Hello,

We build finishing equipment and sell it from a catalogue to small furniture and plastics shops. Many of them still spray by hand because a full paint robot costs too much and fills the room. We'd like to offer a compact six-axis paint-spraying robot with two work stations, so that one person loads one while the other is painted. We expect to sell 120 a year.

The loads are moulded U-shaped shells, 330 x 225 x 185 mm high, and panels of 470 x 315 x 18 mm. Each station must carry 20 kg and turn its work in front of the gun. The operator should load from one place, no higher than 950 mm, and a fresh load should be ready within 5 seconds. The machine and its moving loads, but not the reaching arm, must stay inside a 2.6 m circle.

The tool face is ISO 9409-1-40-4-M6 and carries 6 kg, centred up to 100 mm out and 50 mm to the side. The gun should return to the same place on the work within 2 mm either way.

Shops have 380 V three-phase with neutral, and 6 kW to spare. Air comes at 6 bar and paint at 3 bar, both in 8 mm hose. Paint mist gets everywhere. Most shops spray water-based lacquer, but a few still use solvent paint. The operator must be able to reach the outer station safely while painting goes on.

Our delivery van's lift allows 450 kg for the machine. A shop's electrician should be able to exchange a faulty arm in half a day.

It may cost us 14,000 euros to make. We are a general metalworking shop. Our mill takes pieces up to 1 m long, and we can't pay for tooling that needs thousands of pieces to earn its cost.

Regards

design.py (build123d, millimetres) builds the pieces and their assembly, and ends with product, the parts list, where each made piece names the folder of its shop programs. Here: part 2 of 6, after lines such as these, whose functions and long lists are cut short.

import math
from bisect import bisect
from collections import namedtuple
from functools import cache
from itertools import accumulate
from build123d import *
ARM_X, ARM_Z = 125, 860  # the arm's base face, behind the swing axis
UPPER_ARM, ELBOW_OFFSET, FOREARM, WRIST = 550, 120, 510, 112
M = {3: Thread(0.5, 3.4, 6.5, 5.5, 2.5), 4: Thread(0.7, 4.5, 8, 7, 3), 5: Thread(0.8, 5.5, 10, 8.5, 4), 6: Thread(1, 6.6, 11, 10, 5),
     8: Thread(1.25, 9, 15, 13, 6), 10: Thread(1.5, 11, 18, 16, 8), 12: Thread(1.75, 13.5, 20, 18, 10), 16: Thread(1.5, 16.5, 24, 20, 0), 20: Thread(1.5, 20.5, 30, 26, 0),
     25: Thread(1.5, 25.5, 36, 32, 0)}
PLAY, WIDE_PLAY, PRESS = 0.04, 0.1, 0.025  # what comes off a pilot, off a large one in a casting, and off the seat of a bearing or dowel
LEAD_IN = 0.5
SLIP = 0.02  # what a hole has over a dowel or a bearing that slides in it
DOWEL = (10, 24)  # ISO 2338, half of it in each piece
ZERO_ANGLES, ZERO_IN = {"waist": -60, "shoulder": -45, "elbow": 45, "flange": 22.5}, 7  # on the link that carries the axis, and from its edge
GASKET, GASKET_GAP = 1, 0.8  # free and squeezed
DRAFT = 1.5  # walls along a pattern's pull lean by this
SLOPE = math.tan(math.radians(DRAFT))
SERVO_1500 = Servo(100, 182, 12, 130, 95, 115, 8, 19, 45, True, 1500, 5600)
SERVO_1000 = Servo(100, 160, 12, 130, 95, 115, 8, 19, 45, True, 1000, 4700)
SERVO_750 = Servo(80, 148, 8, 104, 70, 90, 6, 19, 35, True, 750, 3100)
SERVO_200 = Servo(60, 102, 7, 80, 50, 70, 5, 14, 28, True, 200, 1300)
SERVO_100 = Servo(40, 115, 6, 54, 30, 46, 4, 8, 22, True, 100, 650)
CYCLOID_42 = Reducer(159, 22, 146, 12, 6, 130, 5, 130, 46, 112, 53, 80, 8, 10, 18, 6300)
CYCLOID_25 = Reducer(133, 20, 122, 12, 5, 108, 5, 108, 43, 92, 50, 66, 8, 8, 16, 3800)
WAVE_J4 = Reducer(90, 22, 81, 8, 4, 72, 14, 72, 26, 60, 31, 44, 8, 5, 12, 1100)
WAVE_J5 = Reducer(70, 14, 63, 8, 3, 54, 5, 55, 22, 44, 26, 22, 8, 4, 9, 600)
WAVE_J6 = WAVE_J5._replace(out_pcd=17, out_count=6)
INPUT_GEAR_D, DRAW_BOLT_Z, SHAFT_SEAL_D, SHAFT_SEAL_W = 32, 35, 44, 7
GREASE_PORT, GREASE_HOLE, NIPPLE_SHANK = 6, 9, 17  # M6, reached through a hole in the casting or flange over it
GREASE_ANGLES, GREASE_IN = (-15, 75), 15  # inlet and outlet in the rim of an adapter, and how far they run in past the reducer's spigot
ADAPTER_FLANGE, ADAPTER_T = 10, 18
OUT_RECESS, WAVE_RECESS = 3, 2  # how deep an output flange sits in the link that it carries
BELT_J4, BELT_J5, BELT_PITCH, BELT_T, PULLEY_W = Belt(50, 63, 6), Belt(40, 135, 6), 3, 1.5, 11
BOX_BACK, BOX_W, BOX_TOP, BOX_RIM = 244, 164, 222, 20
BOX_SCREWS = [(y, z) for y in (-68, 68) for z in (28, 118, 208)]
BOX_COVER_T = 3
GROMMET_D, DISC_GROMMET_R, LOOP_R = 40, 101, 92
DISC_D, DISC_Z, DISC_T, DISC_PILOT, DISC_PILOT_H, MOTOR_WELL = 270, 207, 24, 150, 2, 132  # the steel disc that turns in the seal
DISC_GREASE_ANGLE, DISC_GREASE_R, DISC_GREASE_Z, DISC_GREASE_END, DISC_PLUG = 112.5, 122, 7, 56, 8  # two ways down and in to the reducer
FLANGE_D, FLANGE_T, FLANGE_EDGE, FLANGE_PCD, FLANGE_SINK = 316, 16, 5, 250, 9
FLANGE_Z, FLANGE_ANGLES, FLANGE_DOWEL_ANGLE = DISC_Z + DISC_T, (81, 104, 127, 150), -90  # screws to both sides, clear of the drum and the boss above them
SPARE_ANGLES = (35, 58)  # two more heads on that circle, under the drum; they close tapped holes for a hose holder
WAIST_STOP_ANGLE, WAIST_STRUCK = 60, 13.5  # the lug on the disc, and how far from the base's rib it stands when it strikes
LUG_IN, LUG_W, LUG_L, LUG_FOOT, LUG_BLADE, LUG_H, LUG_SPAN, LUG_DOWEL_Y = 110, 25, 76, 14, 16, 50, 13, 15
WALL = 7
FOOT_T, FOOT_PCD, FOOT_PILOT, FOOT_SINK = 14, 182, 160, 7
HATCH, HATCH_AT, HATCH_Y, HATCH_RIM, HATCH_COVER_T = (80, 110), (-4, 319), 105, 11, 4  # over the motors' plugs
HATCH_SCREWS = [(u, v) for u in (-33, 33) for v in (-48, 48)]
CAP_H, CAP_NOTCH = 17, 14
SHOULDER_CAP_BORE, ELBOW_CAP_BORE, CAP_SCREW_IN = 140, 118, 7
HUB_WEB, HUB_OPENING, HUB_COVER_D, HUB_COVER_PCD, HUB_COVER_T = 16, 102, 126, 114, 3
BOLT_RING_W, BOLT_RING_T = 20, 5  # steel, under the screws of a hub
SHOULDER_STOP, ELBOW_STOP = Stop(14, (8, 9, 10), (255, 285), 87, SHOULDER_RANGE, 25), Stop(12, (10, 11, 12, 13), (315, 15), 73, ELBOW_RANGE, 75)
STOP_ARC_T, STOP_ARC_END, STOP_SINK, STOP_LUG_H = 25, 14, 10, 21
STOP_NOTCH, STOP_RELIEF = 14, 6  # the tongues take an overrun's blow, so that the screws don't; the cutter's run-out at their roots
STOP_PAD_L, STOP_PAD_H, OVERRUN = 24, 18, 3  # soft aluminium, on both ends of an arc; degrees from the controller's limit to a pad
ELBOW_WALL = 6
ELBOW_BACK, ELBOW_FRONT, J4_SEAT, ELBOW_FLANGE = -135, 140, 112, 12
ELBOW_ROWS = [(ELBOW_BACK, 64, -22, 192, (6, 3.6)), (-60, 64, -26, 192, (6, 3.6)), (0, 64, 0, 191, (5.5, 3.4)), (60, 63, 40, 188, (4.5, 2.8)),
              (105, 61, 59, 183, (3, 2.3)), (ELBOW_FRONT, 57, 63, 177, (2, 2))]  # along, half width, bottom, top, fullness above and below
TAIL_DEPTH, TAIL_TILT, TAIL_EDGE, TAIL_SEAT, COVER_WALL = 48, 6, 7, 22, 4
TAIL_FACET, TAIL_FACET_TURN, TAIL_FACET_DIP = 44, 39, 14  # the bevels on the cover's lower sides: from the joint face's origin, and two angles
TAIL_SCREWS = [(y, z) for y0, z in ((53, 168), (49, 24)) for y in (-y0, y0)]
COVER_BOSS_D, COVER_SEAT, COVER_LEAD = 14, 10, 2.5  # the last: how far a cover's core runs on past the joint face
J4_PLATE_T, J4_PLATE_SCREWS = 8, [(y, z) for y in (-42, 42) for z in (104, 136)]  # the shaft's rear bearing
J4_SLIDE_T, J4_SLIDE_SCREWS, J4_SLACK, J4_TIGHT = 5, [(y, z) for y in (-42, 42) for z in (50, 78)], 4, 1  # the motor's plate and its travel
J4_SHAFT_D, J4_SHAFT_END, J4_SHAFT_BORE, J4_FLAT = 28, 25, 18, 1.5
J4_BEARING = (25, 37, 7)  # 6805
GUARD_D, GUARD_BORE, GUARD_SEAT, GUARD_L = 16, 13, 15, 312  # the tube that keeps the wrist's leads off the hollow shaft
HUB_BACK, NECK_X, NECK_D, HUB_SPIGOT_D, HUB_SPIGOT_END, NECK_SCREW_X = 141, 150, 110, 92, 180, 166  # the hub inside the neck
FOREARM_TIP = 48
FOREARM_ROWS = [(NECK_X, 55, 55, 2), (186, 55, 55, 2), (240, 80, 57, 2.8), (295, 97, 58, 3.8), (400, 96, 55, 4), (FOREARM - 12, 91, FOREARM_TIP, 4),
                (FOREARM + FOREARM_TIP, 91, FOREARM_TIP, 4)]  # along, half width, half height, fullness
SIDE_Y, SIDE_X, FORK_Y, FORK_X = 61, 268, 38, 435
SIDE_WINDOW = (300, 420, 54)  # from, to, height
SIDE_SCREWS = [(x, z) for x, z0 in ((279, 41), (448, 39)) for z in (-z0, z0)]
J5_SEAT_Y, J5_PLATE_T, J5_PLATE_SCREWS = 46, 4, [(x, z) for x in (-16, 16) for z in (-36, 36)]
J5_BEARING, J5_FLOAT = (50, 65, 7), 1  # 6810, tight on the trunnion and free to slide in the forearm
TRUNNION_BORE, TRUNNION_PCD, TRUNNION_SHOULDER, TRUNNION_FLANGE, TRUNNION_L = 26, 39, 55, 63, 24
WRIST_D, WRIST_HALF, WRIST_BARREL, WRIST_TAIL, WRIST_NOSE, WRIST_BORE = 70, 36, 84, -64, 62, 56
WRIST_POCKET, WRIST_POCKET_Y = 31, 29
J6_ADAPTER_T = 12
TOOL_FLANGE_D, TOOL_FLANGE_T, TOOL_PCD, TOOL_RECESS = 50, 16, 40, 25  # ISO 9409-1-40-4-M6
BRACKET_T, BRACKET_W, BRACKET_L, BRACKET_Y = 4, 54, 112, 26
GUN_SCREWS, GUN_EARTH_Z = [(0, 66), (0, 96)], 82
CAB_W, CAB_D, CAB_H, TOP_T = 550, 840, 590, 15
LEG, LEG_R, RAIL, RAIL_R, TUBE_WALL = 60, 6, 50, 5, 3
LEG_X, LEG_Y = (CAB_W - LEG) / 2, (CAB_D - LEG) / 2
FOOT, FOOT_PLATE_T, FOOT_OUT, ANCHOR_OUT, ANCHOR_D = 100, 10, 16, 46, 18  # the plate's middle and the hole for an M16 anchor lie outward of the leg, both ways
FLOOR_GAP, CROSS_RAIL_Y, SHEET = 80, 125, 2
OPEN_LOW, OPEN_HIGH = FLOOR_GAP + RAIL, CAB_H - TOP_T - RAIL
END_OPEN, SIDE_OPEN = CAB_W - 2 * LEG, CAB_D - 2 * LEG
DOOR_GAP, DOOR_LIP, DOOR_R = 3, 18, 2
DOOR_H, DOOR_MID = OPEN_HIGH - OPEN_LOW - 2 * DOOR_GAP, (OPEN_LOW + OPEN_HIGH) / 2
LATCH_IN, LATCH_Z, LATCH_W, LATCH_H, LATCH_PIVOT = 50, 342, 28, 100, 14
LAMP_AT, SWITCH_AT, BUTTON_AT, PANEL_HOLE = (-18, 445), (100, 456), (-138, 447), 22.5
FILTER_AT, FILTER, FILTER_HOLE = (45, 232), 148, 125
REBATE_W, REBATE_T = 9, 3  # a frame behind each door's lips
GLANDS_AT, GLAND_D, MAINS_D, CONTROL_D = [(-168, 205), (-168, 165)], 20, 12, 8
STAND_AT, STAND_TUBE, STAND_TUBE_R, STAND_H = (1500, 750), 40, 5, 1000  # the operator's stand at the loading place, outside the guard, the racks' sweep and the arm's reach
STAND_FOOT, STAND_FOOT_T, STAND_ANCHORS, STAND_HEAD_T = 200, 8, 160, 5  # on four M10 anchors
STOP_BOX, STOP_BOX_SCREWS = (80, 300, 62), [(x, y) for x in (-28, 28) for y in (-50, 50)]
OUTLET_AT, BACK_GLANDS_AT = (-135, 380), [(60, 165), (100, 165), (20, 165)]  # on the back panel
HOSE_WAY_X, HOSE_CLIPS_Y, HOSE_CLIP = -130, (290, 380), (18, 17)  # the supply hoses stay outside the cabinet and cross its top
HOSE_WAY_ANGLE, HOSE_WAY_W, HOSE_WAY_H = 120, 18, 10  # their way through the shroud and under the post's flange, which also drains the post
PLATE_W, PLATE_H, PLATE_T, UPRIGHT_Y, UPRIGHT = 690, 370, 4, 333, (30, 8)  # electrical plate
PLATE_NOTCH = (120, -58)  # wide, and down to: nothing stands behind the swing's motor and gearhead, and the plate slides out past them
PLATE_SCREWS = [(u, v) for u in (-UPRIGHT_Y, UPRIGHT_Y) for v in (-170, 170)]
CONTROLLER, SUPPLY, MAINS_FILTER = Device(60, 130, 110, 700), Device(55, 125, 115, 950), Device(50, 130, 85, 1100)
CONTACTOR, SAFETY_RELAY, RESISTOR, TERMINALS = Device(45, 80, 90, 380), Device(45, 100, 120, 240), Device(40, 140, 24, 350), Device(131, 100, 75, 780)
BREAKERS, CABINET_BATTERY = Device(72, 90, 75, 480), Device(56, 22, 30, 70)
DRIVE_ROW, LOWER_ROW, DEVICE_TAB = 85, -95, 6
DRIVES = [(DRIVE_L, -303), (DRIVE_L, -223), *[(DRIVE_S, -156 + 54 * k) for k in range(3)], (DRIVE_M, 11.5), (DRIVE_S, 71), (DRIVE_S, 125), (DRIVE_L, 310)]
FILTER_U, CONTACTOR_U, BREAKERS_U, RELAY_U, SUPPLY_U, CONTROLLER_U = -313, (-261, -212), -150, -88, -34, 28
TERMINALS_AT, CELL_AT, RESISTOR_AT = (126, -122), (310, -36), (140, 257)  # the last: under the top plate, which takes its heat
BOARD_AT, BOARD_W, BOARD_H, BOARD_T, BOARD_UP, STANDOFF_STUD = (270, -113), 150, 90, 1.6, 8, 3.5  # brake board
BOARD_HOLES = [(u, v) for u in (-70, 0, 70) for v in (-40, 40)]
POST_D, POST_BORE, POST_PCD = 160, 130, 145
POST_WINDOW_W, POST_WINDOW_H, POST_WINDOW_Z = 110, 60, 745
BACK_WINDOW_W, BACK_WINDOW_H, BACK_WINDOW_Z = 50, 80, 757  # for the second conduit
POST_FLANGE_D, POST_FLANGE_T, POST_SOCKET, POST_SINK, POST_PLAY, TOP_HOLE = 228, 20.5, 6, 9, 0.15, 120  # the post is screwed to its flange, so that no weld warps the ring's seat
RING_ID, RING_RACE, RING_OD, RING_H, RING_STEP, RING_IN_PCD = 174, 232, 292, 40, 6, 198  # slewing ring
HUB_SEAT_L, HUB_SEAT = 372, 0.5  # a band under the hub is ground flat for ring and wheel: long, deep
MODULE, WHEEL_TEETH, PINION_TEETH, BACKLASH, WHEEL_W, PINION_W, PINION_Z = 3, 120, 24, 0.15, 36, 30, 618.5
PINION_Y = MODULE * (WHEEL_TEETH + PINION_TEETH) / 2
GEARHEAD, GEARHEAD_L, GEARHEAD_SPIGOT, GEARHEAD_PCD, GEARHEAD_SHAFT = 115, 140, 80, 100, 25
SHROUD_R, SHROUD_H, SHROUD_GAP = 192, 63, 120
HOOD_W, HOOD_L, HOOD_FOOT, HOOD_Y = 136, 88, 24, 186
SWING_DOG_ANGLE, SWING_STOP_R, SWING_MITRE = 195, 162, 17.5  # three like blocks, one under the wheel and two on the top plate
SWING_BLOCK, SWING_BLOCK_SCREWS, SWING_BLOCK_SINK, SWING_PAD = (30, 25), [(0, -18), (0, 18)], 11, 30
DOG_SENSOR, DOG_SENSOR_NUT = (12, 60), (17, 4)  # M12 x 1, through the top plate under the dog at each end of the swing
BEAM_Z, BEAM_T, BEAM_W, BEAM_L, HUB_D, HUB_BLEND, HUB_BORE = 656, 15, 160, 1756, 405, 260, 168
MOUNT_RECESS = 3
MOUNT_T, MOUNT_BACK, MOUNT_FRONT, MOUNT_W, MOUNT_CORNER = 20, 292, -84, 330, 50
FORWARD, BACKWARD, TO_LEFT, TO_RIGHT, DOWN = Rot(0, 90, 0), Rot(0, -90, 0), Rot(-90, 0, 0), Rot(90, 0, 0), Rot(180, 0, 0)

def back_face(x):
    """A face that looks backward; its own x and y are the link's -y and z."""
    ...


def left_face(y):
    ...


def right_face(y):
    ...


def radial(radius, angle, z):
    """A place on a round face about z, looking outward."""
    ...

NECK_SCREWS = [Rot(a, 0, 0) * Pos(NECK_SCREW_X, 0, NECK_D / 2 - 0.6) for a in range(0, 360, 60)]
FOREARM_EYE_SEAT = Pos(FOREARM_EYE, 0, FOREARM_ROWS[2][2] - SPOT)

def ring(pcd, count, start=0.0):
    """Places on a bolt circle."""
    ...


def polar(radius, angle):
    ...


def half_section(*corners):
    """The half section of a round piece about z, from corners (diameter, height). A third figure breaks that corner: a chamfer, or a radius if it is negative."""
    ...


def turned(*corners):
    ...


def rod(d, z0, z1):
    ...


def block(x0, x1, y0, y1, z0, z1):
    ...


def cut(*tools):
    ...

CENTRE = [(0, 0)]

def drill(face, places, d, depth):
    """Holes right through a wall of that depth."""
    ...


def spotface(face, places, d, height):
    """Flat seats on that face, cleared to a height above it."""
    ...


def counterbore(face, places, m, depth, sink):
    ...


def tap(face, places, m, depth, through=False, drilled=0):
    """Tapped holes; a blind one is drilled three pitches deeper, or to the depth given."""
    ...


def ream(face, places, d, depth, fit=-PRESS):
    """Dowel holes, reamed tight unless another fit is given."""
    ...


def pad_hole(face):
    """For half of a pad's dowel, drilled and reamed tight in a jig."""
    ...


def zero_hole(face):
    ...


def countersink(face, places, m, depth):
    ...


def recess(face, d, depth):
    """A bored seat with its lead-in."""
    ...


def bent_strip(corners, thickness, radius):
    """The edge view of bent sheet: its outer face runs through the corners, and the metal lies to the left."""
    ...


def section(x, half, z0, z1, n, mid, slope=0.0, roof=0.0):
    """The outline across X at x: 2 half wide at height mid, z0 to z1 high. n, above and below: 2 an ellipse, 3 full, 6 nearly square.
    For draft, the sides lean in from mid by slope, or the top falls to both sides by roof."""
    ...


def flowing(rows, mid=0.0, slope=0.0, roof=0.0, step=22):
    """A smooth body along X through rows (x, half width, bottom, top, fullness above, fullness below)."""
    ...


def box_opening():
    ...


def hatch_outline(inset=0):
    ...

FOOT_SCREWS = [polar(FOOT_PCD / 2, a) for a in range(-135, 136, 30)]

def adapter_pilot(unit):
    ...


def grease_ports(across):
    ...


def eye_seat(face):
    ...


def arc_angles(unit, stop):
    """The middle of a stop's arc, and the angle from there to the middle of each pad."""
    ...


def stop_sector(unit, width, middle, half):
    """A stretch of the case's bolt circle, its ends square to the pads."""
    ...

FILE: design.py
def tail_outline(inset=0.0):
    _, half, z0, z1, n = ELBOW_ROWS[0]
    return section(0, half - inset, z0 + inset, z1 - inset, n, ELBOW_OFFSET, roof=SLOPE)


def tail_body(wall=0, lead=0.0):
    """The elbow's rear cover from its joint face: drafted sides, a leaning back with a round edge, and a bevel low on each side."""
    deep = TAIL_DEPTH + 20
    with BuildPart() as body:
        add(Solid.make_loft([Pos(lead, 0, 0) * tail_outline(wall - lead * SLOPE), Pos(-deep, 0, 0) * tail_outline(wall + deep * SLOPE)], ruled=True))
        cut(Pos(-TAIL_DEPTH, 0, ELBOW_OFFSET) * Rot(0, -TAIL_TILT, 0) * block(-100, wall, -100, 100, -200, 200))
        fillet(body.faces().filter_by(GeomType.PLANE).sort_by(Axis.X)[0].edges(), TAIL_EDGE - wall)
        for side in (-1, 1):
            cut(Rot(0, 0, side * TAIL_FACET_TURN) * Rot(0, -TAIL_FACET_DIP, 0) * block(-150, wall - TAIL_FACET, -200, 200, -100, 300))
    return body.part


def cover_bosses(face, places, walls, height):
    """A boss at each screw, drawn out to the walls that lie that way from it."""
    with BuildPart() as bosses:
        for (u, v), (du, dv) in zip(places, walls):
            with BuildSketch(face):
                with Locations((u + du * COVER_BOSS_D / 2, v + dv * COVER_BOSS_D / 2)):
                    RectangleRounded(COVER_BOSS_D * (1 + abs(du)), COVER_BOSS_D * (1 + abs(dv)), COVER_BOSS_D / 2 - 0.5)
            extrude(amount=height, taper=-2 * DRAFT)
    return bosses.solids()


@cache
def tail_room(fuller=0.0):
    with BuildPart() as room:
        add(tail_body(COVER_WALL, COVER_LEAD))
        cut(*cover_bosses(back_face(COVER_LEAD + fuller / SLOPE / 2), TAIL_SCREWS, [(-1, 1), (1, 1), (-1, 0), (1, 0)], TAIL_DEPTH + 20))
    return room.part


def make_elbow_cover():
    with BuildPart() as cover:
        add(tail_body())
        cut(tail_room())
        drill(back_face(0) * DOWN, [(y, -z) for y, z in TAIL_SCREWS], M[4].clear, TAIL_SEAT)
        spotface(back_face(-TAIL_SEAT), TAIL_SCREWS, M[4].seat, TAIL_DEPTH + 12 - TAIL_SEAT)
    return cover.part


@cache
def forearm_body(wall=0):
    """Neck, shoulders and both side covers as one flowing body that ends in a barrel about the bend axis."""
    rows = [(x, half - wall * (1.15 if 200 < x < 290 else 1), wall - high, high - wall, n, n) for x, half, high, n in FOREARM_ROWS[:-1]]
    _, half, high, n = FOREARM_ROWS[-1]
    for f in (1, 0.99, 0.97, 0.93, 0.87, 0.8, 0.7, 0.6, 0.5, 0.4, 0.3, 0.2, 0.12):
        rows.append((FOREARM + (high - wall) * math.sqrt(1 - f * f), half - wall - 5 * (1 - f), f * (wall - high), f * (high - wall), n, n))
    return flowing(rows, slope=SLOPE, step=13)


def fork_gap():
    """The room between the cheeks, drafted both ways from the middle."""
    with BuildPart() as gap:
        with BuildSketch():
            with Locations((FORK_X + 100, 0)):
                RectangleRounded(200, 2 * FORK_Y, 6)
        extrude(amount=70, taper=-DRAFT)
        mirror(about=Plane.XY)
    return gap.part


@cache
def forearm_form(stock=0.0):
    with BuildPart() as form:
        add(forearm_body())
        cut(fork_gap())
        lean = 70 * SLOPE * bool(stock)
        x, y = SIDE_X + stock + lean, SIDE_Y + stock + lean
        corner = [(x - lean, y - lean, -70), (x, y, 0), (x - lean, y - lean, 70)]
        for side in (1, -1):
            cut(Solid.make_loft([Wire.make_polygon([(a, side * b, z), (700, side * b, z), (700, side * 150, z), (a, side * 150, z)]) for a, b, z in corner[:: 1 if stock else 2]], ruled=True))
    return form.part


def side_window():
    x0, x1, height = SIDE_WINDOW
    with BuildSketch() as window:
        with Locations(((x0 + x1) / 2, 0)):
            RectangleRounded(x1 - x0, height, 6)
    return Plane.XZ * window.sketch


@cache
def forearm_room():
    with BuildPart() as room:
        add(forearm_body(ELBOW_WALL))
        with BuildSketch(Plane.XY.offset(-80)) as plan:
            Polygon(*[(x, s * y) for s, way in ((1, 1), (-1, -1)) for x, y in ((HUB_SPIGOT_END + 2, 100), (SIDE_X - WALL, 100), (SIDE_X - WALL, SIDE_Y - 12), (FORK_X - WALL, SIDE_Y - 12))[::way]], align=None)
        extrude(amount=160, mode=Mode.INTERSECT)
        extrude(side_window(), amount=SIDE_Y, both=True)
    return room.part


J5_MOTOR_X = FOREARM - BELT_J5.centres


def make_forearm():
    unit, (_, bearing_od, _) = WAVE_J5, J5_BEARING
    with BuildPart() as arm:
        add(forearm_form())
        cut(forearm_room())
        recess(Pos(NECK_X, 0, 0) * BACKWARD, HUB_SPIGOT_D, HUB_SPIGOT_END + 2 - NECK_X)
        for face in NECK_SCREWS:
            countersink(face, CENTRE, 6, 10)
        left, right = Pos(FOREARM, 0, 0) * left_face(J5_SEAT_Y), Pos(FOREARM, 0, 0) * right_face(J5_SEAT_Y)
        cut(left * rod(unit.od + 1, 0, SIDE_Y))
        recess(left, unit.nose, J5_SEAT_Y - FORK_Y + 1)
        tap(left, ring(unit.pcd, unit.count), unit.m, J5_SEAT_Y - FORK_Y, through=True)
        recess(Pos(FOREARM, 0, 0) * right_face(SIDE_Y), bearing_od + SLIP, SIDE_Y - J5_SEAT_Y + J5_FLOAT)
        cut(right * rod(bearing_od - 5, FORK_Y - J5_SEAT_Y - 1, 0))
        tap(left_face(SIDE_Y), SIDE_SCREWS + [(J5_MOTOR_X + x, z) for x, z in J5_PLATE_SCREWS], 4, 8)
        tap(right_face(SIDE_Y), SIDE_SCREWS, 4, 8)
        eye_seat(FOREARM_EYE_SEAT)
        zero_hole(Pos(FOREARM, -FORK_Y - ZERO_IN, FOREARM_TIP - 1))
    return arm.part


COVER_Y, COVER_X = SIDE_Y + GASKET_GAP, SIDE_X + 1


@cache
def side_slice(wall=0, lead=0.0, fuller=0.0):
    """The forearm's left side, sliced off its body, less a wall; turned over, it is the right one."""
    x, tip, y = COVER_X + wall, FOREARM + FOREARM_TIP - 0.5 - wall, COVER_Y - lead
    with BuildPart() as side:
        add(forearm_body(wall))
        with BuildSketch(Plane.XY.offset(-80)):
            Polygon((x - lead * SLOPE, y), (tip + lead * SLOPE, y), (tip - 50 * SLOPE, COVER_Y + 50), (x + 50 * SLOPE, COVER_Y + 50), align=None)
        extrude(amount=160, mode=Mode.INTERSECT)
        if wall:
            cut(*cover_bosses(left_face(y - 1 - fuller / SLOPE / 2), SIDE_SCREWS, [(-1, -1), (-1, 1), (0, -1), (0, 1)], 50))
    return side.part


def make_forearm_cover():
    with BuildPart() as cover:
        add(side_slice())
        cut(side_slice(COVER_WALL, COVER_LEAD))
        drill(right_face(-COVER_Y), SIDE_SCREWS, M[4].clear, COVER_SEAT)
        spotface(left_face(COVER_Y + COVER_SEAT), SIDE_SCREWS, M[4].seat, 30)
    return cover.part


@cache
def wrist_form():
    with BuildPart() as form:
        add(FORWARD * turned((0, WRIST_TAIL), (WRIST_D - 2, WRIST_TAIL + 1.5, -10), (WRIST_D, 0), (WRIST_D, WRIST_NOSE), (0, WRIST_NOSE)))
        add(TO_LEFT * turned((0, -WRIST_HALF), (WRIST_BARREL, -WRIST_HALF, -3), (WRIST_BARREL, WRIST_HALF, -3), (0, WRIST_HALF)))
    return form.part


@cache
def wrist_room():
    """The J6 motor's chamber; its mouth is left small, to be bored."""
    mouth, tail = WRIST_NOSE - 10, WRIST_TAIL + 6
    return FORWARD * turned((0, tail), (WRIST_BORE + 1, tail, -4), (WRIST_BORE + 1, mouth - 4), (WRIST_BORE - 3, mouth), (WRIST_BORE - 3, WRIST_NOSE), (0, WRIST_NOSE))


def make_wrist():
    with BuildPart() as wrist:
        add(wrist_form())
        cut(wrist_room())
        nose, left, right = Pos(WRIST_NOSE, 0, 0) * FORWARD, left_face(WRIST_HALF), right_face(WRIST_HALF)
        recess(nose, WRIST_BORE, 14)
        tap(nose, ring(WAVE_J6.pcd, WAVE_J6.count), WAVE_J6.m, 8)
        recess(left, WAVE_J5.out, WAVE_RECESS)
        drill(left * Pos(0, 0, -WAVE_RECESS), ring(WAVE_J5.out_pcd, WAVE_J5.out_count), M[4].clear, WRIST_HALF - WAVE_RECESS - WRIST_POCKET_Y)
        recess(right, J5_BEARING[0], WAVE_RECESS)
        cut(right * rod(WRIST_POCKET, -WRIST_HALF - WRIST_POCKET_Y, 0))
        tap(right * Pos(0, 0, -WAVE_RECESS), ring(TRUNNION_PCD, 4, 45), 4, 11, through=True)
        zero_hole(Pos(0, ZERO_IN - WRIST_HALF, WRIST_BARREL / 2))
    return wrist.part


# ======== Turned and cut pieces of the arm

def motor_holes(face, servo, depth, start=45):
    tap(face, ring(servo.pcd, 4, start), servo.m, depth, through=True)


FLANGE_SCREWS, FLANGE_DOWEL = [polar(FLANGE_PCD / 2, s * a) for s in (1, -1) for a in FLANGE_ANGLES], [polar(FLANGE_PCD / 2, FLANGE_DOWEL_ANGLE)]
SPARE_SCREWS = [polar(FLANGE_PCD / 2, a) for a in SPARE_ANGLES]
LUG_SCREWS = [polar(FLANGE_PCD / 2, WAIST_STOP_ANGLE + a) for a in (-LUG_SPAN, LUG_SPAN)]
LUG_DOWELS = [(LUG_IN + LUG_W / 2, s * LUG_DOWEL_Y) for s in (-1, 1)]
DISC_GREASE_PORTS = [polar(DISC_GREASE_R, s * DISC_GREASE_ANGLE) for s in (1, -1)]  # inlet, outlet
DISC_GREASE_WAYS = [radial(DISC_D / 2, s * DISC_GREASE_ANGLE, DISC_GREASE_Z) for s in (1, -1)]


def make_waist_disc():
    """Carries the waist's motor in a well and its reducer underneath; the seal runs on its rim."""
    unit, servo, top = CYCLOID_42, SERVO_1000, Pos(0, 0, DISC_T)
    floor, pilot, crest = unit.spigot_h + 1, DISC_PILOT - PLAY, DISC_T + DISC_PILOT_H
    with BuildPart() as disc:
        revolve(half_section((SHAFT_SEAL_D, floor), (unit.spigot, floor), (unit.spigot, 0, LEAD_IN), (DISC_D, 0, 1), (DISC_D, DISC_T, 1.5), (pilot, DISC_T), (pilot, crest, LEAD_IN),
                             (MOTOR_WELL, crest, LEAD_IN), (MOTOR_WELL, ADAPTER_T), (servo.spigot, ADAPTER_T, LEAD_IN), (servo.spigot, ADAPTER_T - 3), (SHAFT_SEAL_D, ADAPTER_T - 3, LEAD_IN)), Axis.Z)
        cut(Pos(-DISC_GROMMET_R, 0) * rod(GROMMET_D, 0, DISC_T))
        tap(DOWN, ring(unit.pcd, unit.count), unit.m, 15)
        motor_holes(Pos(0, 0, ADAPTER_T), servo, ADAPTER_T - floor)
        tap(top, FLANGE_SCREWS, 8, 15)
        counterbore(top, LUG_SCREWS, 8, DISC_T, FLANGE_SINK)
        ream(top, FLANGE_DOWEL, DOWEL[0], DOWEL[1] / 2)
        ream(Rot(0, 0, WAIST_STOP_ANGLE) * DOWN, LUG_DOWELS, DOWEL[0], DOWEL[1] / 2)
        for port in DISC_GREASE_WAYS:
            tap(port, CENTRE, DISC_PLUG, 10, drilled=DISC_D / 2 - DISC_GREASE_END)
        tap(top, DISC_GREASE_PORTS, GREASE_PORT, 8, drilled=DISC_T - DISC_GREASE_Z)
    return disc.part


def make_turret_flange():
    """Screwed under the turret; its own screws are reached from above, so that both lift off the waist's motor."""
    top, pilot, crest = Pos(0, 0, FLANGE_T), FOOT_PILOT - PLAY, FLANGE_T + DISC_PILOT_H
    with BuildPart() as flange:
        revolve(half_section((DISC_PILOT, 0, LEAD_IN), (FLANGE_D, 0, 1), (FLANGE_D, FLANGE_T, -FLANGE_EDGE), (pilot, FLANGE_T), (pilot, crest, LEAD_IN), (DISC_PILOT, crest, LEAD_IN)), Axis.Z)
        cut(Pos(-DISC_GROMMET_R, 0) * rod(GROMMET_D, 0, crest))
        counterbore(DOWN, FOOT_SCREWS, 6, FLANGE_T, FOOT_SINK)
        counterbore(top, FLANGE_SCREWS, 8, FLANGE_T, FLANGE_SINK)
        tap(top, SPARE_SCREWS, 8, FLANGE_T, through=True)
        drill(top, DISC_GREASE_PORTS, GREASE_HOLE, FLANGE_T)
        ream(DOWN, [(x, -y) for x, y in FLANGE_DOWEL], DOWEL[0], FLANGE_T + 1, SLIP)
        zero_hole(radial(FLANGE_D / 2, ZERO_ANGLES["waist"], ZERO_IN))
    return flange.part


def make_stop_lug():
    """A foot on two dowels under the disc, and a blade that hangs from it."""
    top = Pos(0, 0, 0)
    with BuildPart() as lug:
        with BuildSketch(Plane.YZ.offset(LUG_IN)):
            Rectangle(LUG_L, LUG_FOOT, align=(Align.CENTER, Align.MAX))
            Rectangle(LUG_BLADE, LUG_H, align=(Align.CENTER, Align.MAX))
        extrude(amount=LUG_W)
        tap(top, [polar(FLANGE_PCD / 2, a) for a in (-LUG_SPAN, LUG_SPAN)], 8, LUG_FOOT, through=True)
        ream(top, LUG_DOWELS, DOWEL[0], LUG_FOOT + 1, SLIP)
    return lug.part


def case_places(unit, stop=None, under_stop=False):
    shared = [k % unit.count for k in stop.screws] if stop else []
    return [p for k, p in enumerate(ring(unit.pcd, unit.count)) if (k in shared) == under_stop]


def stop_outline(unit, stop):
    with BuildSketch() as outline:
        add(stop_sector(unit, stop.width, *arc_angles(unit, stop)))
        with Locations(*[Rot(0, 0, angle) * Pos(unit.pcd / 2, 0) for angle in stop.tongues]):
            Rectangle(stop.reach - unit.pcd / 2, STOP_NOTCH - WIDE_PLAY, align=(Align.MIN, Align.CENTER))
    return outline.sketch


def stop_reliefs(unit, stop):
    """Where each side of a tongue meets the arc; x points outward along the tongue."""
    aside = (STOP_NOTCH - WIDE_PLAY + STOP_RELIEF) / 2
    return [Rot(0, 0, angle) * Pos(math.sqrt(((unit.pcd + stop.width) / 2) ** 2 - aside ** 2), s * aside) for angle in stop.tongues for s in (-1, 1)]


def pad_seats(unit, stop):
    """The middle of a pad's face on each end of the arc; z points along the pad, and x outward."""
    middle, half = arc_angles(unit, stop)
    return [Rot(0, 0, middle + s * half) * Pos(unit.pcd / 2, -s * STOP_PAD_L / 2, STOP_ARC_T - STOP_PAD_H / 2) * Rot(-90 * s, 0, 0) for s in (-1, 1)]


def stop_arc(unit, stop):
    places = case_places(unit, stop, under_stop=True)
    with BuildPart() as arc:
        extrude(stop_outline(unit, stop), amount=STOP_ARC_T, dir=(0, 0, 1))
        cut(*[root * rod(STOP_RELIEF, 0, STOP_ARC_T) for root in stop_reliefs(unit, stop)])
        drill(Pos(0, 0, STOP_ARC_T), places, M[unit.m].clear, STOP_ARC_T)
        spotface(Pos(0, 0, STOP_ARC_T - STOP_SINK), places, M[unit.m].head + 0.5, STOP_SINK)
        for seat in pad_seats(unit, stop):
            pad_hole(seat)
    return arc.part


def crush_pad(stop):
    """It stands the drive's peak torque unharmed; an overrun at full speed and load crushes it by a quarter, and it is then renewed."""
    with BuildPart() as pad:
        with BuildSketch():
            Rectangle(stop.width - 2, STOP_PAD_H)
        extrude(amount=STOP_PAD_L)
        pad_hole(DOWN)
    return pad.part


def make_shoulder_pad():
    return crush_pad(SHOULDER_STOP)


def make_elbow_pad():
    return crush_pad(ELBOW_STOP)


def make_shoulder_stop():
    return stop_arc(CYCLOID_42, SHOULDER_STOP)


def make_elbow_stop():
    return stop_arc(CYCLOID_25, ELBOW_STOP)


def bolt_ring(unit):
    return flat_piece(annulus(unit.out_pcd + BOLT_RING_W, unit.out_pcd - BOLT_RING_W), BOLT_RING_T, ring(unit.out_pcd, unit.out_count), unit.out_m)


def make_shoulder_bolt_ring():
    return bolt_ring(CYCLOID_42)


def make_elbow_bolt_ring():
    return bolt_ring(CYCLOID_25)


def adapter(unit, servo, thickness, pilot, centre, motor_angle=45):
    """The plate between a motor and its reducer; z = 0 is the reducer's rear face."""
    floor, back = -unit.spigot_h - (1 if thickness == ADAPTER_T else 0.5), -thickness
    with BuildPart() as plate:
        revolve(half_section((centre, floor), (unit.spigot, floor), (unit.spigot, 0, LEAD_IN), (unit.od, 0, LEAD_IN), (unit.od, -ADAPTER_FLANGE, LEAD_IN),
                             (pilot, -ADAPTER_FLANGE), (pilot, back, LEAD_IN), (servo.spigot, back, LEAD_IN), (servo.spigot, back + 3), (centre, back + 3, LEAD_IN)), Axis.Z)
        drill(Pos(0, 0, -ADAPTER_FLANGE) * DOWN, ring(unit.pcd, unit.count), M[unit.m].clear, ADAPTER_FLANGE)
        motor_holes(Pos(0, 0, back) * DOWN, servo, floor - back, motor_angle)
        if unit in (CYCLOID_42, CYCLOID_25):
            for port in grease_ports(unit.od):
                tap(port, CENTRE, GREASE_PORT, 8, drilled=(unit.od - unit.spigot) / 2 + GREASE_IN)
        else:
            zero_hole(radial(unit.od / 2, ZERO_ANGLES["flange"], -ADAPTER_FLANGE / 2))
    return plate.part


def make_shoulder_adapter():
    return adapter(CYCLOID_42, SERVO_1500, ADAPTER_T, adapter_pilot(CYCLOID_42) - WIDE_PLAY, SHAFT_SEAL_D)


def make_elbow_adapter():
    """Its motor stands on a corner, and so turns a flat side to the roll motor's end."""
    return adapter(CYCLOID_25, SERVO_750, ADAPTER_T, adapter_pilot(CYCLOID_25) - WIDE_PLAY, SHAFT_SEAL_D, 0)


def make_wrist_adapter():
    return adapter(WAVE_J6, SERVO_100, J6_ADAPTER_T, WRIST_BORE - PLAY, 20)


GROOVE_Z, GROOVE_W, GROOVE_DEPTH, CAP_SPIGOT, CAP_SEAT = -4.5, 2.65, 1.5, 9, 8  # O-ring groove to ISO 3601-2


def drum_cap(outside, bore):
    spigot, root, hollow = bore - 0.1, bore - 2 * GROOVE_DEPTH, bore - 12
    with BuildPart() as cap:
        revolve(half_section((0, CAP_H - 5), (hollow, CAP_H - 5), (hollow, -CAP_SPIGOT), (spigot, -CAP_SPIGOT, 1), (spigot, GROOVE_Z - GROOVE_W / 2), (root, GROOVE_Z - GROOVE_W / 2),
                             (root, GROOVE_Z + GROOVE_W / 2), (spigot, GROOVE_Z + GROOVE_W / 2), (spigot, 0), (outside, 0, LEAD_IN), (outside - 2, CAP_H, -6), (0, CAP_H)), Axis.Z)
        with BuildSketch(Plane.XY.offset(CAP_SEAT)):  # each screw stands in a notch of the rim
            with PolarLocations(bore / 2 + CAP_SCREW_IN + CAP_NOTCH, 4, 45):
                SlotCenterToCenter(2 * CAP_NOTCH, CAP_NOTCH)
        extrude(amount=CAP_H, mode=Mode.SUBTRACT)
        drill(Pos(0, 0, CAP_SEAT), ring(bore + 2 * CAP_SCREW_IN, 4, 45), M[4].clear, CAP_SEAT)
    return cap.part


def make_shoulder_cap():
    return drum_cap(176, SHOULDER_CAP_BORE)


def make_elbow_cap():
    return drum_cap(151, ELBOW_CAP_BORE)


def flat_piece(outline, thickness, places, m):
    with BuildPart() as piece:
        extrude(outline, amount=thickness, dir=(0, 0, 1))
        drill(Pos(0, 0, thickness), places, M[m].clear, thickness)
    return piece.part


def annulus(outside, inside=0):
    with BuildSketch() as face:
        Circle(outside / 2)
        if inside:
            Circle(inside / 2, mode=Mode.SUBTRACT)
    return face.sketch


def make_hub_cover():
    return flat_piece(annulus(HUB_COVER_D), HUB_COVER_T, ring(HUB_COVER_PCD, 4, 45), 4)


def make_hub_gasket():
    return flat_piece(annulus(HUB_COVER_D, HUB_OPENING), GASKET, ring(HUB_COVER_PCD, 4, 45), 4)


def make_hatch_cover():
    return flat_piece(hatch_outline(), HATCH_COVER_T, HATCH_SCREWS, 4)


def make_hatch_gasket():
    with BuildSketch() as face:
        add(hatch_outline())
        add(hatch_outline(HATCH_RIM), mode=Mode.SUBTRACT)
    return flat_piece(face.sketch, GASKET, HATCH_SCREWS, 4)


def box_face(opening=False):
    with BuildSketch() as face:
        with Locations((0, BOX_TOP / 2)):
            Trapezoid(BOX_W + 2, BOX_TOP - 2, 89)
        fillet(face.vertices(), 4)
        if opening:
            add(back_face(-BOX_BACK).inverse() * box_opening(), mode=Mode.SUBTRACT)
    return face.sketch


def make_rear_cover():
    return flat_piece(box_face(), BOX_COVER_T, BOX_SCREWS, 4)


def make_rear_gasket():
    return flat_piece(box_face(opening=True), GASKET, BOX_SCREWS, 4)


def rim_gasket(outside, inside, places):
    """A gasket under a cover's rim, with an ear at each screw."""
    with BuildSketch() as face:
        add(outside)
        add(inside, mode=Mode.SUBTRACT)
        with Locations(*places):
            Circle(COVER_BOSS_D / 2)
        add(outside, mode=Mode.INTERSECT)
    return flat_piece(face.sketch, GASKET, places, 4)


def make_elbow_gasket():
    outside, inside = (back_face(0).inverse() * Face(tail_outline(inset)) for inset in (0.3, 5.5))
    return rim_gasket(outside, inside, TAIL_SCREWS)


def side_outline(wall):
    cheek = forearm_body(wall) & Pos(COVER_X + 200 + wall, COVER_Y, 0) * TO_LEFT * Face.make_rect(400, 200)
    return left_face(COVER_Y).inverse() * cheek.faces()[0]


def make_forearm_gasket():
    return rim_gasket(side_outline(0), side_outline(COVER_WALL), SIDE_SCREWS)


HUB_WEB_T = 10


def make_forearm_hub():
    unit, collar, end, spigot = WAVE_J4, NECK_X - HUB_BACK, HUB_SPIGOT_END - HUB_BACK, HUB_SPIGOT_D - PLAY
    web, cup = WAVE_RECESS + HUB_WEB_T, 66
    with BuildPart() as hub:
        revolve(half_section((GUARD_SEAT, WAVE_RECESS, LEAD_IN), (unit.out, WAVE_RECESS), (unit.out, 0, LEAD_IN), (NECK_D, 0, 1), (NECK_D, collar, LEAD_IN), (spigot, collar),
                             (spigot, end, 1), (cup, end, 1), (cup, web), (GUARD_SEAT, web, LEAD_IN)), Axis.Z)
        drill(Pos(0, 0, web), ring(unit.out_pcd, unit.out_count), M[unit.out_m].clear, HUB_WEB_T)
        for angle in range(0, 360, 360 // len(NECK_SCREWS)):
            tap(Rot(0, 0, angle) * Pos(HUB_SPIGOT_D / 2, 0, NECK_SCREW_X - HUB_BACK) * FORWARD, CENTRE, 6, (HUB_SPIGOT_D - cup) / 2 + 1, through=True)
        zero_hole(radial(NECK_D / 2, 90, collar / 2))
    return hub.part


def make_guard_tube():
    """Pressed into the forearm's hub, it turns with the leads and stands clear inside the hollow shaft; both mouths are rounded."""
    seat, shoulder = GUARD_SEAT + PRESS, GUARD_L - HUB_WEB_T
    with BuildPart() as guard:
        revolve(half_section((GUARD_BORE, 0, -1), (GUARD_D, 0, 0.3), (GUARD_D, shoulder), (seat, shoulder), (seat, GUARD_L, 0.3), (GUARD_BORE, GUARD_L, -0.5)), Axis.Z)
    return guard.part


J4_PULLEY_X = ELBOW_BACK - J4_PLATE_T - 2  # front faces of both pulleys
J4_BEARING_X = ELBOW_BACK + 1 - J4_BEARING[2]
J4_SHAFT_X, J4_SHAFT_L, J4_SHAFT_ENDS = J4_PULLEY_X - PULLEY_W, 265, 22
J4_MOTOR_Z = ELBOW_OFFSET - BELT_J4.centres

def make_roll_shaft():
    end = J4_SHAFT_END - 0.01
    with BuildPart() as shaft:
        revolve(half_section((J4_SHAFT_BORE, 0, LEAD_IN), (end, 0, LEAD_IN), (end, J4_SHAFT_ENDS), (J4_SHAFT_D, J4_SHAFT_ENDS), (J4_SHAFT_D, J4_SHAFT_L - J4_SHAFT_ENDS),
                             (end, J4_SHAFT_L - J4_SHAFT_ENDS), (end, J4_SHAFT_L, LEAD_IN), (J4_SHAFT_BORE, J4_SHAFT_L, LEAD_IN)), Axis.Z)
        for z0, z1 in J4_FLATS:  # for the pulley's set screw and the wave generator
            cut(block(J4_SHAFT_END / 2 - J4_FLAT, 20, -10, 10, z0, z1))
    return shaft.part


J4_FLATS = [(0, PULLEY_W), (J4_SHAFT_L - J4_SHAFT_ENDS + 1, J4_SHAFT_L)]


def bearing_plate_outline():
    with BuildSketch() as outline:
        with Locations((0, ELBOW_OFFSET)):
            RectangleRounded(100, 48, 6)
    return outline.sketch


def make_roll_bearing_plate():
    """Carries the hollow shaft's rear bearing; z = 0 lies on the elbow."""
    with BuildPart() as plate:
        extrude(bearing_plate_outline(), amount=J4_PLATE_T)
        front = DOWN
        recess(front * Pos(0, -ELBOW_OFFSET), J4_BEARING[1] - PRESS, J4_BEARING[2] - 1)
        cut(Pos(0, ELBOW_OFFSET) * rod(J4_BEARING[1] - 4, 0, J4_PLATE_T))
        drill(front, [(y, -z) for y, z in J4_PLATE_SCREWS], M[4].clear, J4_PLATE_T)
    return plate.part


def make_roll_plate():
    """Carries the J4 motor; its slots let the belt be slipped on and drawn tight."""
    with BuildPart() as plate:
        with BuildSketch():
            with Locations((0, sum(z for _, z in J4_SLIDE_SCREWS) / len(J4_SLIDE_SCREWS))):
                RectangleRounded(100, 52, 6)
            with Locations((0, J4_MOTOR_Z)):
                RectangleRounded(66, 66, 6)
                Circle(SERVO_200.spigot / 2 + 0.2, mode=Mode.SUBTRACT)
            with Locations(*[(y, z + (J4_TIGHT - J4_SLACK) / 2) for y, z in J4_SLIDE_SCREWS]):
                SlotCenterToCenter(J4_SLACK + J4_TIGHT, M[5].clear, rotation=90, mode=Mode.SUBTRACT)
        extrude(amount=J4_SLIDE_T)
        motor_holes(Pos(0, J4_MOTOR_Z, J4_SLIDE_T), SERVO_200, J4_SLIDE_T)
    return plate.part


def make_bend_plate():
    """Carries the J5 motor; its slots let the belt be drawn tight."""
    with BuildPart() as plate:
        with BuildSketch():
            RectangleRounded(50, 86, 5)
            Circle(SERVO_100.spigot / 2 + 0.2, mode=Mode.SUBTRACT)
            with Locations(*J5_PLATE_SCREWS):
                SlotCenterToCenter(3, M[4].clear, mode=Mode.SUBTRACT)
        extrude(amount=J5_PLATE_T)
        motor_holes(Pos(0, 0, J5_PLATE_T), SERVO_100, J5_PLATE_T)
    return plate.part


def make_trunnion():
    """Its shoulder bears on the bearing's inner ring only; its flange stands clear of the outer ring, and shields it."""
    pilot, seat, shoulder = J5_BEARING[0] - PLAY, J5_BEARING[0] + 0.02, J5_SEAT_Y + J5_BEARING[2] - WRIST_HALF + WAVE_RECESS  # the seat is m5
    start = shoulder - J5_BEARING[2]
    with BuildPart() as trunnion:
        revolve(half_section((TRUNNION_BORE, 0, 1), (pilot, 0, LEAD_IN), (pilot, start - 1), (seat, start), (seat, shoulder), (TRUNNION_SHOULDER, shoulder), (TRUNNION_SHOULDER, shoulder + J5_FLOAT),
                             (TRUNNION_FLANGE, shoulder + J5_FLOAT), (TRUNNION_FLANGE, TRUNNION_L, LEAD_IN), (TRUNNION_BORE, TRUNNION_L, 1)), Axis.Z)
        drill(Pos(0, 0, TRUNNION_L), ring(TRUNNION_PCD, 4, 45), M[4].clear, TRUNNION_L)
    return trunnion.part


TOOL_WEB = 6  # the screws' heads stand on it, and leave 6 mm of the recess free


def make_tool_flange():
    unit = WAVE_J6
    with BuildPart() as flange:
        revolve(half_section((0, WAVE_RECESS), (unit.out, WAVE_RECESS), (unit.out, 0, LEAD_IN), (TOOL_FLANGE_D, 0, LEAD_IN), (TOOL_FLANGE_D, TOOL_FLANGE_T, LEAD_IN),
                             (TOOL_RECESS, TOOL_FLANGE_T, LEAD_IN), (TOOL_RECESS, TOOL_WEB), (0, TOOL_WEB)), Axis.Z)
        drill(Pos(0, 0, TOOL_WEB), ring(unit.out_pcd, unit.out_count), M[unit.out_m].clear, TOOL_WEB - WAVE_RECESS)
        tap(Pos(0, 0, TOOL_FLANGE_T), ring(TOOL_PCD, 4, 45), 6, 8)
        ream(Pos(0, 0, TOOL_FLANGE_T), [(0, -TOOL_PCD / 2)], 6, 7)
        zero_hole(radial(TOOL_FLANGE_D / 2, ZERO_ANGLES["flange"] + 90, ZERO_IN))
    return flange.part


def make_gun_bracket():
    outer = BRACKET_Y + BRACKET_T
    with BuildPart() as bracket:
        extrude(Plane.YZ * bent_strip([(-BRACKET_W / 2, 0), (outer, 0), (outer, BRACKET_L)], BRACKET_T, BRACKET_T + 1), amount=BRACKET_W / 2, both=True)
        drill(Pos(0, 0, BRACKET_T), ring(TOOL_PCD, 4, 45), M[6].clear, BRACKET_T)
        drill(Pos(0, 0, BRACKET_T), [(0, -TOOL_PCD / 2)], 6.1, BRACKET_T)
        ream(Pos(0, 0, BRACKET_T), CENTRE, TOOL_RECESS, BRACKET_T + 1)
        drill(right_face(-outer) * DOWN, [(x, -z) for x, z in GUN_SCREWS], M[6].clear, BRACKET_T)
    return bracket.part


# ======== Cabinet

def tube(size, radius, length):
    with BuildPart() as piece:
        with BuildSketch():
            RectangleRounded(size, size, radius)
            RectangleRounded(size - 2 * TUBE_WALL, size - 2 * TUBE_WALL, radius - TUBE_WALL, mode=Mode.SUBTRACT)
        extrude(amount=length / 2, both=True)
        drill(Pos(size / 2, 0, 0) * FORWARD, CENTRE, 5, TUBE_WALL)  # vent for welding
    return piece.part


LEG_L, CROSS_RAIL_L = CAB_H - TOP_T - FOOT_PLATE_T, 2 * LEG_X - RAIL


def make_leg():
    return tube(LEG, LEG_R, LEG_L)


def make_end_rail():
    return tube(RAIL, RAIL_R, END_OPEN)


def make_side_rail():
    return tube(RAIL, RAIL_R, SIDE_OPEN)


def make_cross_rail():
    return tube(RAIL, RAIL_R, CROSS_RAIL_L)


def make_foot():
    with BuildPart() as foot:
        with BuildSketch():
            with Locations((FOOT_OUT, FOOT_OUT)):
                RectangleRounded(FOOT, FOOT, 8)
            with Locations((ANCHOR_OUT, ANCHOR_OUT)):
                Circle(ANCHOR_D / 2, mode=Mode.SUBTRACT)
        extrude(amount=FOOT_PLATE_T)
    return foot.part


def make_stand_foot():
    with BuildPart() as foot:
        with BuildSketch():
            RectangleRounded(STAND_FOOT, STAND_FOOT, 10)
            with GridLocations(STAND_ANCHORS, STAND_ANCHORS, 2, 2):
                Circle(M[10].clear / 2, mode=Mode.SUBTRACT)
        extrude(amount=STAND_FOOT_T)
    return foot.part


def make_stand_post():
    return tube(STAND_TUBE, STAND_TUBE_R, STAND_H)


def make_stand_head():
    with BuildSketch() as outline:
        RectangleRounded(STOP_BOX[0], STOP_BOX[1] / 2, 8)
    return flat_piece(outline.sketch, STAND_HEAD_T, STOP_BOX_SCREWS, 5)


HOOD_SCREWS = [(s * (HOOD_W / 2 + HOOD_FOOT - 9), HOOD_Y + HOOD_L / 2) for s in (-1, 1)]
SWING_STOPS = [Rot(0, 0, SWING_DOG_ANGLE + a) for a in (-OVERRUN - 2 * SWING_MITRE, 180 + OVERRUN + 2 * SWING_MITRE)]
HOSE_CLIPS = [(HOSE_WAY_X - HOSE_CLIP[1], y) for y in HOSE_CLIPS_Y]
GEARHEAD_SCREWS = [(x, PINION_Y + y) for x, y in ring(GEARHEAD_PCD, 4, 45)]
DOG_SENSORS_AT = ring(2 * SWING_STOP_R, 2, SWING_DOG_ANGLE)
RESISTOR_SCREWS = [(0, s * (RESISTOR.height / 2 + DEVICE_TAB)) for s in (-1, 1)]


def top_plate_outline():
    with BuildSketch() as outline:
        RectangleRounded(CAB_W, CAB_D, 10)
        Circle(TOP_HOLE / 2, mode=Mode.SUBTRACT)
    return outline.sketch


def make_top_plate():
    top = Pos(0, 0, TOP_T)
    with BuildPart() as plate:
        extrude(top_plate_outline(), amount=TOP_T)
        recess(top * Pos(0, PINION_Y), GEARHEAD_SPIGOT, TOP_T)
        drill(top, GEARHEAD_SCREWS, M[8].clear, TOP_T)
        drill(top, DOG_SENSORS_AT, DOG_SENSOR[0] + 0.5, TOP_T)
        tap(Pos(*RESISTOR_AT) * DOWN, RESISTOR_SCREWS, 4, 8)
        tap(top, ring(RING_IN_PCD, 12, 15), 8, TOP_T, through=True)  # the ring shifts in its screws' holes, to set the backlash
        for stop in SWING_STOPS:
            tap(top * stop * Pos(SWING_STOP_R, 0), SWING_BLOCK_SCREWS, 10, TOP_T, through=True)
        tap(top, HOOD_SCREWS + HOSE_CLIPS, 5, TOP_T, through=True)
    return plate.part


def make_floor():
    with BuildPart() as floor:
        with BuildSketch():
            Rectangle(2 * LEG_X, 2 * LEG_Y)
            with GridLocations(2 * LEG_X, 2 * LEG_Y, 2, 2):
                Rectangle(LEG + 1, LEG + 1, mode=Mode.SUBTRACT)
        extrude(amount=SHEET)
    return floor.part


PANEL_LAP = 15


def panel_outline(width):
    with BuildSketch() as outline:
        RectangleRounded(width, OPEN_HIGH - OPEN_LOW + 2 * PANEL_LAP, 2)
    return outline.sketch


def make_side_panel():
    with BuildPart() as panel:
        extrude(panel_outline(SIDE_OPEN), amount=SHEET)
    return panel.part


def on_door(place):
    """A place (across, height over the floor) on a door or panel."""
    return place[0], place[1] - DOOR_MID


FILTER_SCREWS = [(u, v) for u in (-67, 67) for v in (-67, 67)]
SWITCH_SCREWS = [(u, v) for u in (-24, 24) for v in (-24, 24)]
LATCH_SCREWS = [(0, v) for v in (-45, 45)]
LATCH_HOLE, CLINCH_HOLE = (22, 76), 5.4


def filter_opening(face, place):
    cut(face * Pos(*place) * block(-FILTER_HOLE / 2, FILTER_HOLE / 2, -FILTER_HOLE / 2, FILTER_HOLE / 2, -SHEET, 0))
    drill(face * Pos(*place), FILTER_SCREWS, CLINCH_HOLE, SHEET)


def make_back_panel():
    outside = Pos(0, 0, SHEET)
    with BuildPart() as panel:
        extrude(panel_outline(END_OPEN), amount=SHEET)
        drill(outside, [on_door(p) for p in BACK_GLANDS_AT], M[GLAND_D].clear, SHEET)
        filter_opening(outside, on_door(OUTLET_AT))
    return panel.part


def pan(length, width, lips, thickness, radius):
    """A folded pan whose outer face is z = 0; lips: how far the -x, +x, -y and +y walls go down."""
    bend, (a, b, c, d) = radius + thickness, lips
    x, y = length / 2, width / 2
    with BuildPart() as folded:
        extrude(Plane.XZ * bent_strip([(x, -b), (x, 0), (-x, 0), (-x, -a)], thickness, radius), amount=y - bend, both=True)
        extrude(Plane.YZ * bent_strip([(y, -d), (y, 0), (-y, 0), (-y, -c)], thickness, radius), amount=x - bend, both=True)
    return folded.part


def door(opening, latch):
    # its four corners are welded shut and ground; the seams aren't drawn
    with BuildPart() as leaf:
        add(pan(opening - 2 * DOOR_GAP, DOOR_H, [DOOR_LIP] * 4, SHEET, DOOR_R))
        cut(Pos(*latch) * block(-LATCH_HOLE[0] / 2, LATCH_HOLE[0] / 2, -LATCH_HOLE[1] / 2, LATCH_HOLE[1] / 2, -SHEET, 0))
        drill(Pos(*latch), LATCH_SCREWS, CLINCH_HOLE, SHEET)
    return leaf.part


FRONT_LATCH, SIDE_LATCH = (END_OPEN / 2 - LATCH_IN, LATCH_Z - DOOR_MID), (SIDE_OPEN / 2 - LATCH_IN, DOOR_MID - LATCH_Z)


def make_front_door():
    face = Pos(0, 0, 0)
    with BuildPart() as leaf:
        add(door(END_OPEN, FRONT_LATCH))
        drill(face, [on_door(LAMP_AT), on_door(BUTTON_AT), on_door(SWITCH_AT)], PANEL_HOLE, SHEET)
        drill(Pos(*on_door(SWITCH_AT)), SWITCH_SCREWS, M[4].clear, SHEET)
        drill(face, [on_door(p) for p in GLANDS_AT], M[GLAND_D].clear, SHEET)
        filter_opening(face, on_door(FILTER_AT))
    return leaf.part


def make_side_door():
    return door(SIDE_OPEN, SIDE_LATCH)


def door_frame(opening, inset, width, thickness):
    """A closed frame in a door's opening."""
    with BuildPart() as frame:
        with BuildSketch():
            Rectangle(opening - 2 * inset, OPEN_HIGH - OPEN_LOW - 2 * inset)
            RectangleRounded(opening - 2 * (inset + width), OPEN_HIGH - OPEN_LOW - 2 * (inset + width), 4, mode=Mode.SUBTRACT)
        extrude(amount=thickness)
    return frame.part


def make_front_rebate():
    return door_frame(END_OPEN, 0, REBATE_W, REBATE_T)


def make_side_rebate():
    return door_frame(SIDE_OPEN, 0, REBATE_W, REBATE_T)


def make_upright():
    with BuildPart() as bar:
        with BuildSketch():
            Rectangle(UPRIGHT[0], OPEN_HIGH - OPEN_LOW)
        extrude(amount=-UPRIGHT[1])
        tap(Pos(0, 0, 0), [(0, v) for u, v in PLATE_SCREWS if u > 0], 6, UPRIGHT[1], through=True)
    return bar.part


DEVICES = [*[(device, u, DRIVE_ROW) for device, u in DRIVES], (MAINS_FILTER, FILTER_U, LOWER_ROW), *[(CONTACTOR, u, LOWER_ROW) for u in CONTACTOR_U], (BREAKERS, BREAKERS_U, LOWER_ROW),
           (SAFETY_RELAY, RELAY_U, LOWER_ROW), (SUPPLY, SUPPLY_U, LOWER_ROW), (CONTROLLER, CONTROLLER_U, LOWER_ROW), (TERMINALS, *TERMINALS_AT), (CABINET_BATTERY, *CELL_AT)]
DEVICE_SCREWS = [(u, v + s * (device.height / 2 + DEVICE_TAB)) for device, u, v in DEVICES for s in (-1, 1)]
BOARD_POSTS = [(BOARD_AT[0] + u, BOARD_AT[1] + v) for u, v in BOARD_HOLES]
EARTH_STUD = [(CONTACTOR_U[1], LOWER_ROW - 73)]


def make_electrical_plate():
    face = Pos(0, 0, 0)
    with BuildPart() as plate:
        with BuildSketch():
            RectangleRounded(PLATE_W, PLATE_H, 4)
            with Locations((PINION_Y, PLATE_NOTCH[1])):
                RectangleRounded(PLATE_NOTCH[0], PLATE_H, 6, align=(Align.CENTER, Align.MIN), mode=Mode.SUBTRACT)
        extrude(amount=-PLATE_T)
        drill(face, PLATE_SCREWS, M[6].clear, PLATE_T)
        tap(face, DEVICE_SCREWS, 4, PLATE_T, through=True)
        tap(face, BOARD_POSTS, 3, PLATE_T, through=True)
        drill(face, EARTH_STUD, M[5].clear, PLATE_T)
    return plate.part


def make_brake_board():
    """Its sockets and relays are soldered on, and aren't drawn."""
    with BuildPart() as board:
        with BuildSketch():
            Rectangle(BOARD_W, BOARD_H)
            with Locations(*BOARD_HOLES):
                Circle(1.6, mode=Mode.SUBTRACT)
        extrude(amount=BOARD_T)
    return board.part


# ======== Swing

POST_Z, POST_TOP = CAB_H + POST_FLANGE_T - 2, ARM_Z - MOUNT_T + MOUNT_RECESS
WHEEL_Z = BEAM_Z + HUB_SEAT - WHEEL_W
POST_SCREWS = ring(POST_PCD, 12, 15)


def hose_way(radius):
    return Rot(0, 0, HOSE_WAY_ANGLE) * block(0, radius + 1, -HOSE_WAY_W / 2, HOSE_WAY_W / 2, 0, HOSE_WAY_H)


def make_post_flange():
    pilot, top = RING_ID - POST_PLAY, POST_FLANGE_T - 2 + POST_SOCKET
    with BuildPart() as flange:
        revolve(half_section((TOP_HOLE, 0, 1), (POST_FLANGE_D, 0, 1), (POST_FLANGE_D, POST_FLANGE_T, 1), (pilot, POST_FLANGE_T), (pilot, top, 1),
                             (POST_D, top, LEAD_IN), (POST_D, top - POST_SOCKET), (TOP_HOLE, top - POST_SOCKET, 1)), Axis.Z)
        drill(Pos(0, 0, POST_FLANGE_T), ring(RING_IN_PCD, 12, 15), M[8].clear, POST_FLANGE_T)
        counterbore(DOWN, POST_SCREWS, 8, top - POST_SOCKET, POST_SINK)
        cut(hose_way(POST_FLANGE_D / 2))
    return flange.part


def post_window():
    with BuildSketch() as window:
        with Locations((0, POST_WINDOW_Z - POST_Z)):
            RectangleRounded(POST_WINDOW_W, POST_WINDOW_H, 20)
    return Plane.YZ * window.sketch


def back_window():
    with BuildSketch() as window:
        with Locations((0, BACK_WINDOW_Z - POST_Z)):
            RectangleRounded(BACK_WINDOW_W, BACK_WINDOW_H, 20)
    return Rot(0, 0, 90) * (Plane.YZ * window.sketch)


def make_post():
    length, outside = POST_TOP - POST_Z, POST_D - 0.1
    with BuildPart() as post:
        revolve(half_section((POST_BORE, 0, 1), (outside, 0, 1), (outside, length, 1), (POST_BORE, length, 1)), Axis.Z)
        extrude(post_window(), amount=POST_D, mode=Mode.SUBTRACT)
        extrude(back_window(), amount=POST_D, mode=Mode.SUBTRACT)
        for end in (Pos(0, 0, length), DOWN):
            tap(end, POST_SCREWS, 8, 20)
    return post.part


def make_shroud():
    with BuildPart() as shroud:
        with BuildSketch():
            Circle(SHROUD_R)
            Circle(SHROUD_R - SHEET, mode=Mode.SUBTRACT)
            opening = math.degrees(math.asin(SHROUD_GAP / 2 / SHROUD_R))
            Polygon((0, 0), polar(2 * SHROUD_R, 90 - opening), polar(2 * SHROUD_R, 90 + opening), align=None, mode=Mode.SUBTRACT)
        extrude(amount=SHROUD_H)
        cut(hose_way(SHROUD_R))
    return shroud.part


def make_pinion_hood():
    x, foot, bend = HOOD_W / 2, HOOD_W / 2 + HOOD_FOOT, 2 * SHEET
    with BuildPart() as hood:
        hat = bent_strip([(foot, SHEET), (x, SHEET), (x, SHROUD_H), (-x, SHROUD_H), (-x, SHEET), (-foot, SHEET)], SHEET, SHEET)
        extrude(Plane.XZ.offset(-HOOD_Y) * hat, amount=HOOD_L - bend, dir=(0, 1, 0))
        extrude(Plane.YZ * bent_strip([(HOOD_Y + HOOD_L, 1), (HOOD_Y + HOOD_L, SHROUD_H), (HOOD_Y, SHROUD_H)], SHEET, SHEET), amount=x - bend, both=True)
        drill(Pos(0, 0, SHEET), HOOD_SCREWS, M[5].clear, SHEET)
    return hood.part


def gear_outline(teeth):
    """Involute teeth, 20 degrees, the first on +x."""
    pitch = MODULE * teeth / 2
    base, tip, root = pitch * math.cos(math.radians(20)), pitch + MODULE, pitch - 1.25 * MODULE
    unwound = lambda r: math.degrees(math.tan(a := math.acos(min(base / r, 1))) - a)
    half = lambda r: math.degrees((math.pi * MODULE / 2 - BACKLASH) / (2 * pitch)) + unwound(pitch) - unwound(r)
    start, step = max(base, root), 360 / teeth
    with BuildSketch() as outline:
        with BuildLine():
            edges = []
            for k in range(teeth):
                for side in (-1, 1):
                    edges.append(Edge.make_three_point_arc(*[polar(r, k * step + side * half(r)) for r in (start, (start + tip) / 2, tip)]))
                    if start > root:
                        edges.append(Edge.make_line(*[polar(r, k * step + side * half(start)) for r in (root, start)]))
                edges.append(Edge.make_line(*[polar(tip, k * step + side * half(tip)) for side in (-1, 1)]))
                edges.append(Edge.make_line(polar(root, k * step + half(start)), polar(root, (k + 1) * step - half(start))))
            add(edges)
        make_face()
    return outline.sketch


SWING_DOG = Rot(0, 0, SWING_DOG_ANGLE) * Pos(SWING_STOP_R, 0)
SWING_BLOCK_END = (SWING_STOP_R * math.sin(math.radians(SWING_MITRE)) - SWING_PAD / 2) / math.cos(math.radians(SWING_MITRE))


def make_swing_block():
    """Its ends are mitred, so that dog and stop meet squarely on the pad between them."""
    (width, height), lean = SWING_BLOCK, math.tan(math.radians(SWING_MITRE))
    with BuildPart() as stop:
        with BuildSketch():
            Polygon(*[(x, s * (SWING_BLOCK_END + x * lean)) for x, s in ((-width / 2, -1), (width / 2, -1), (width / 2, 1), (-width / 2, 1))], align=None)
        extrude(amount=height)
        counterbore(Pos(0, 0, height), SWING_BLOCK_SCREWS, 10, height, SWING_BLOCK_SINK)
    return stop.part
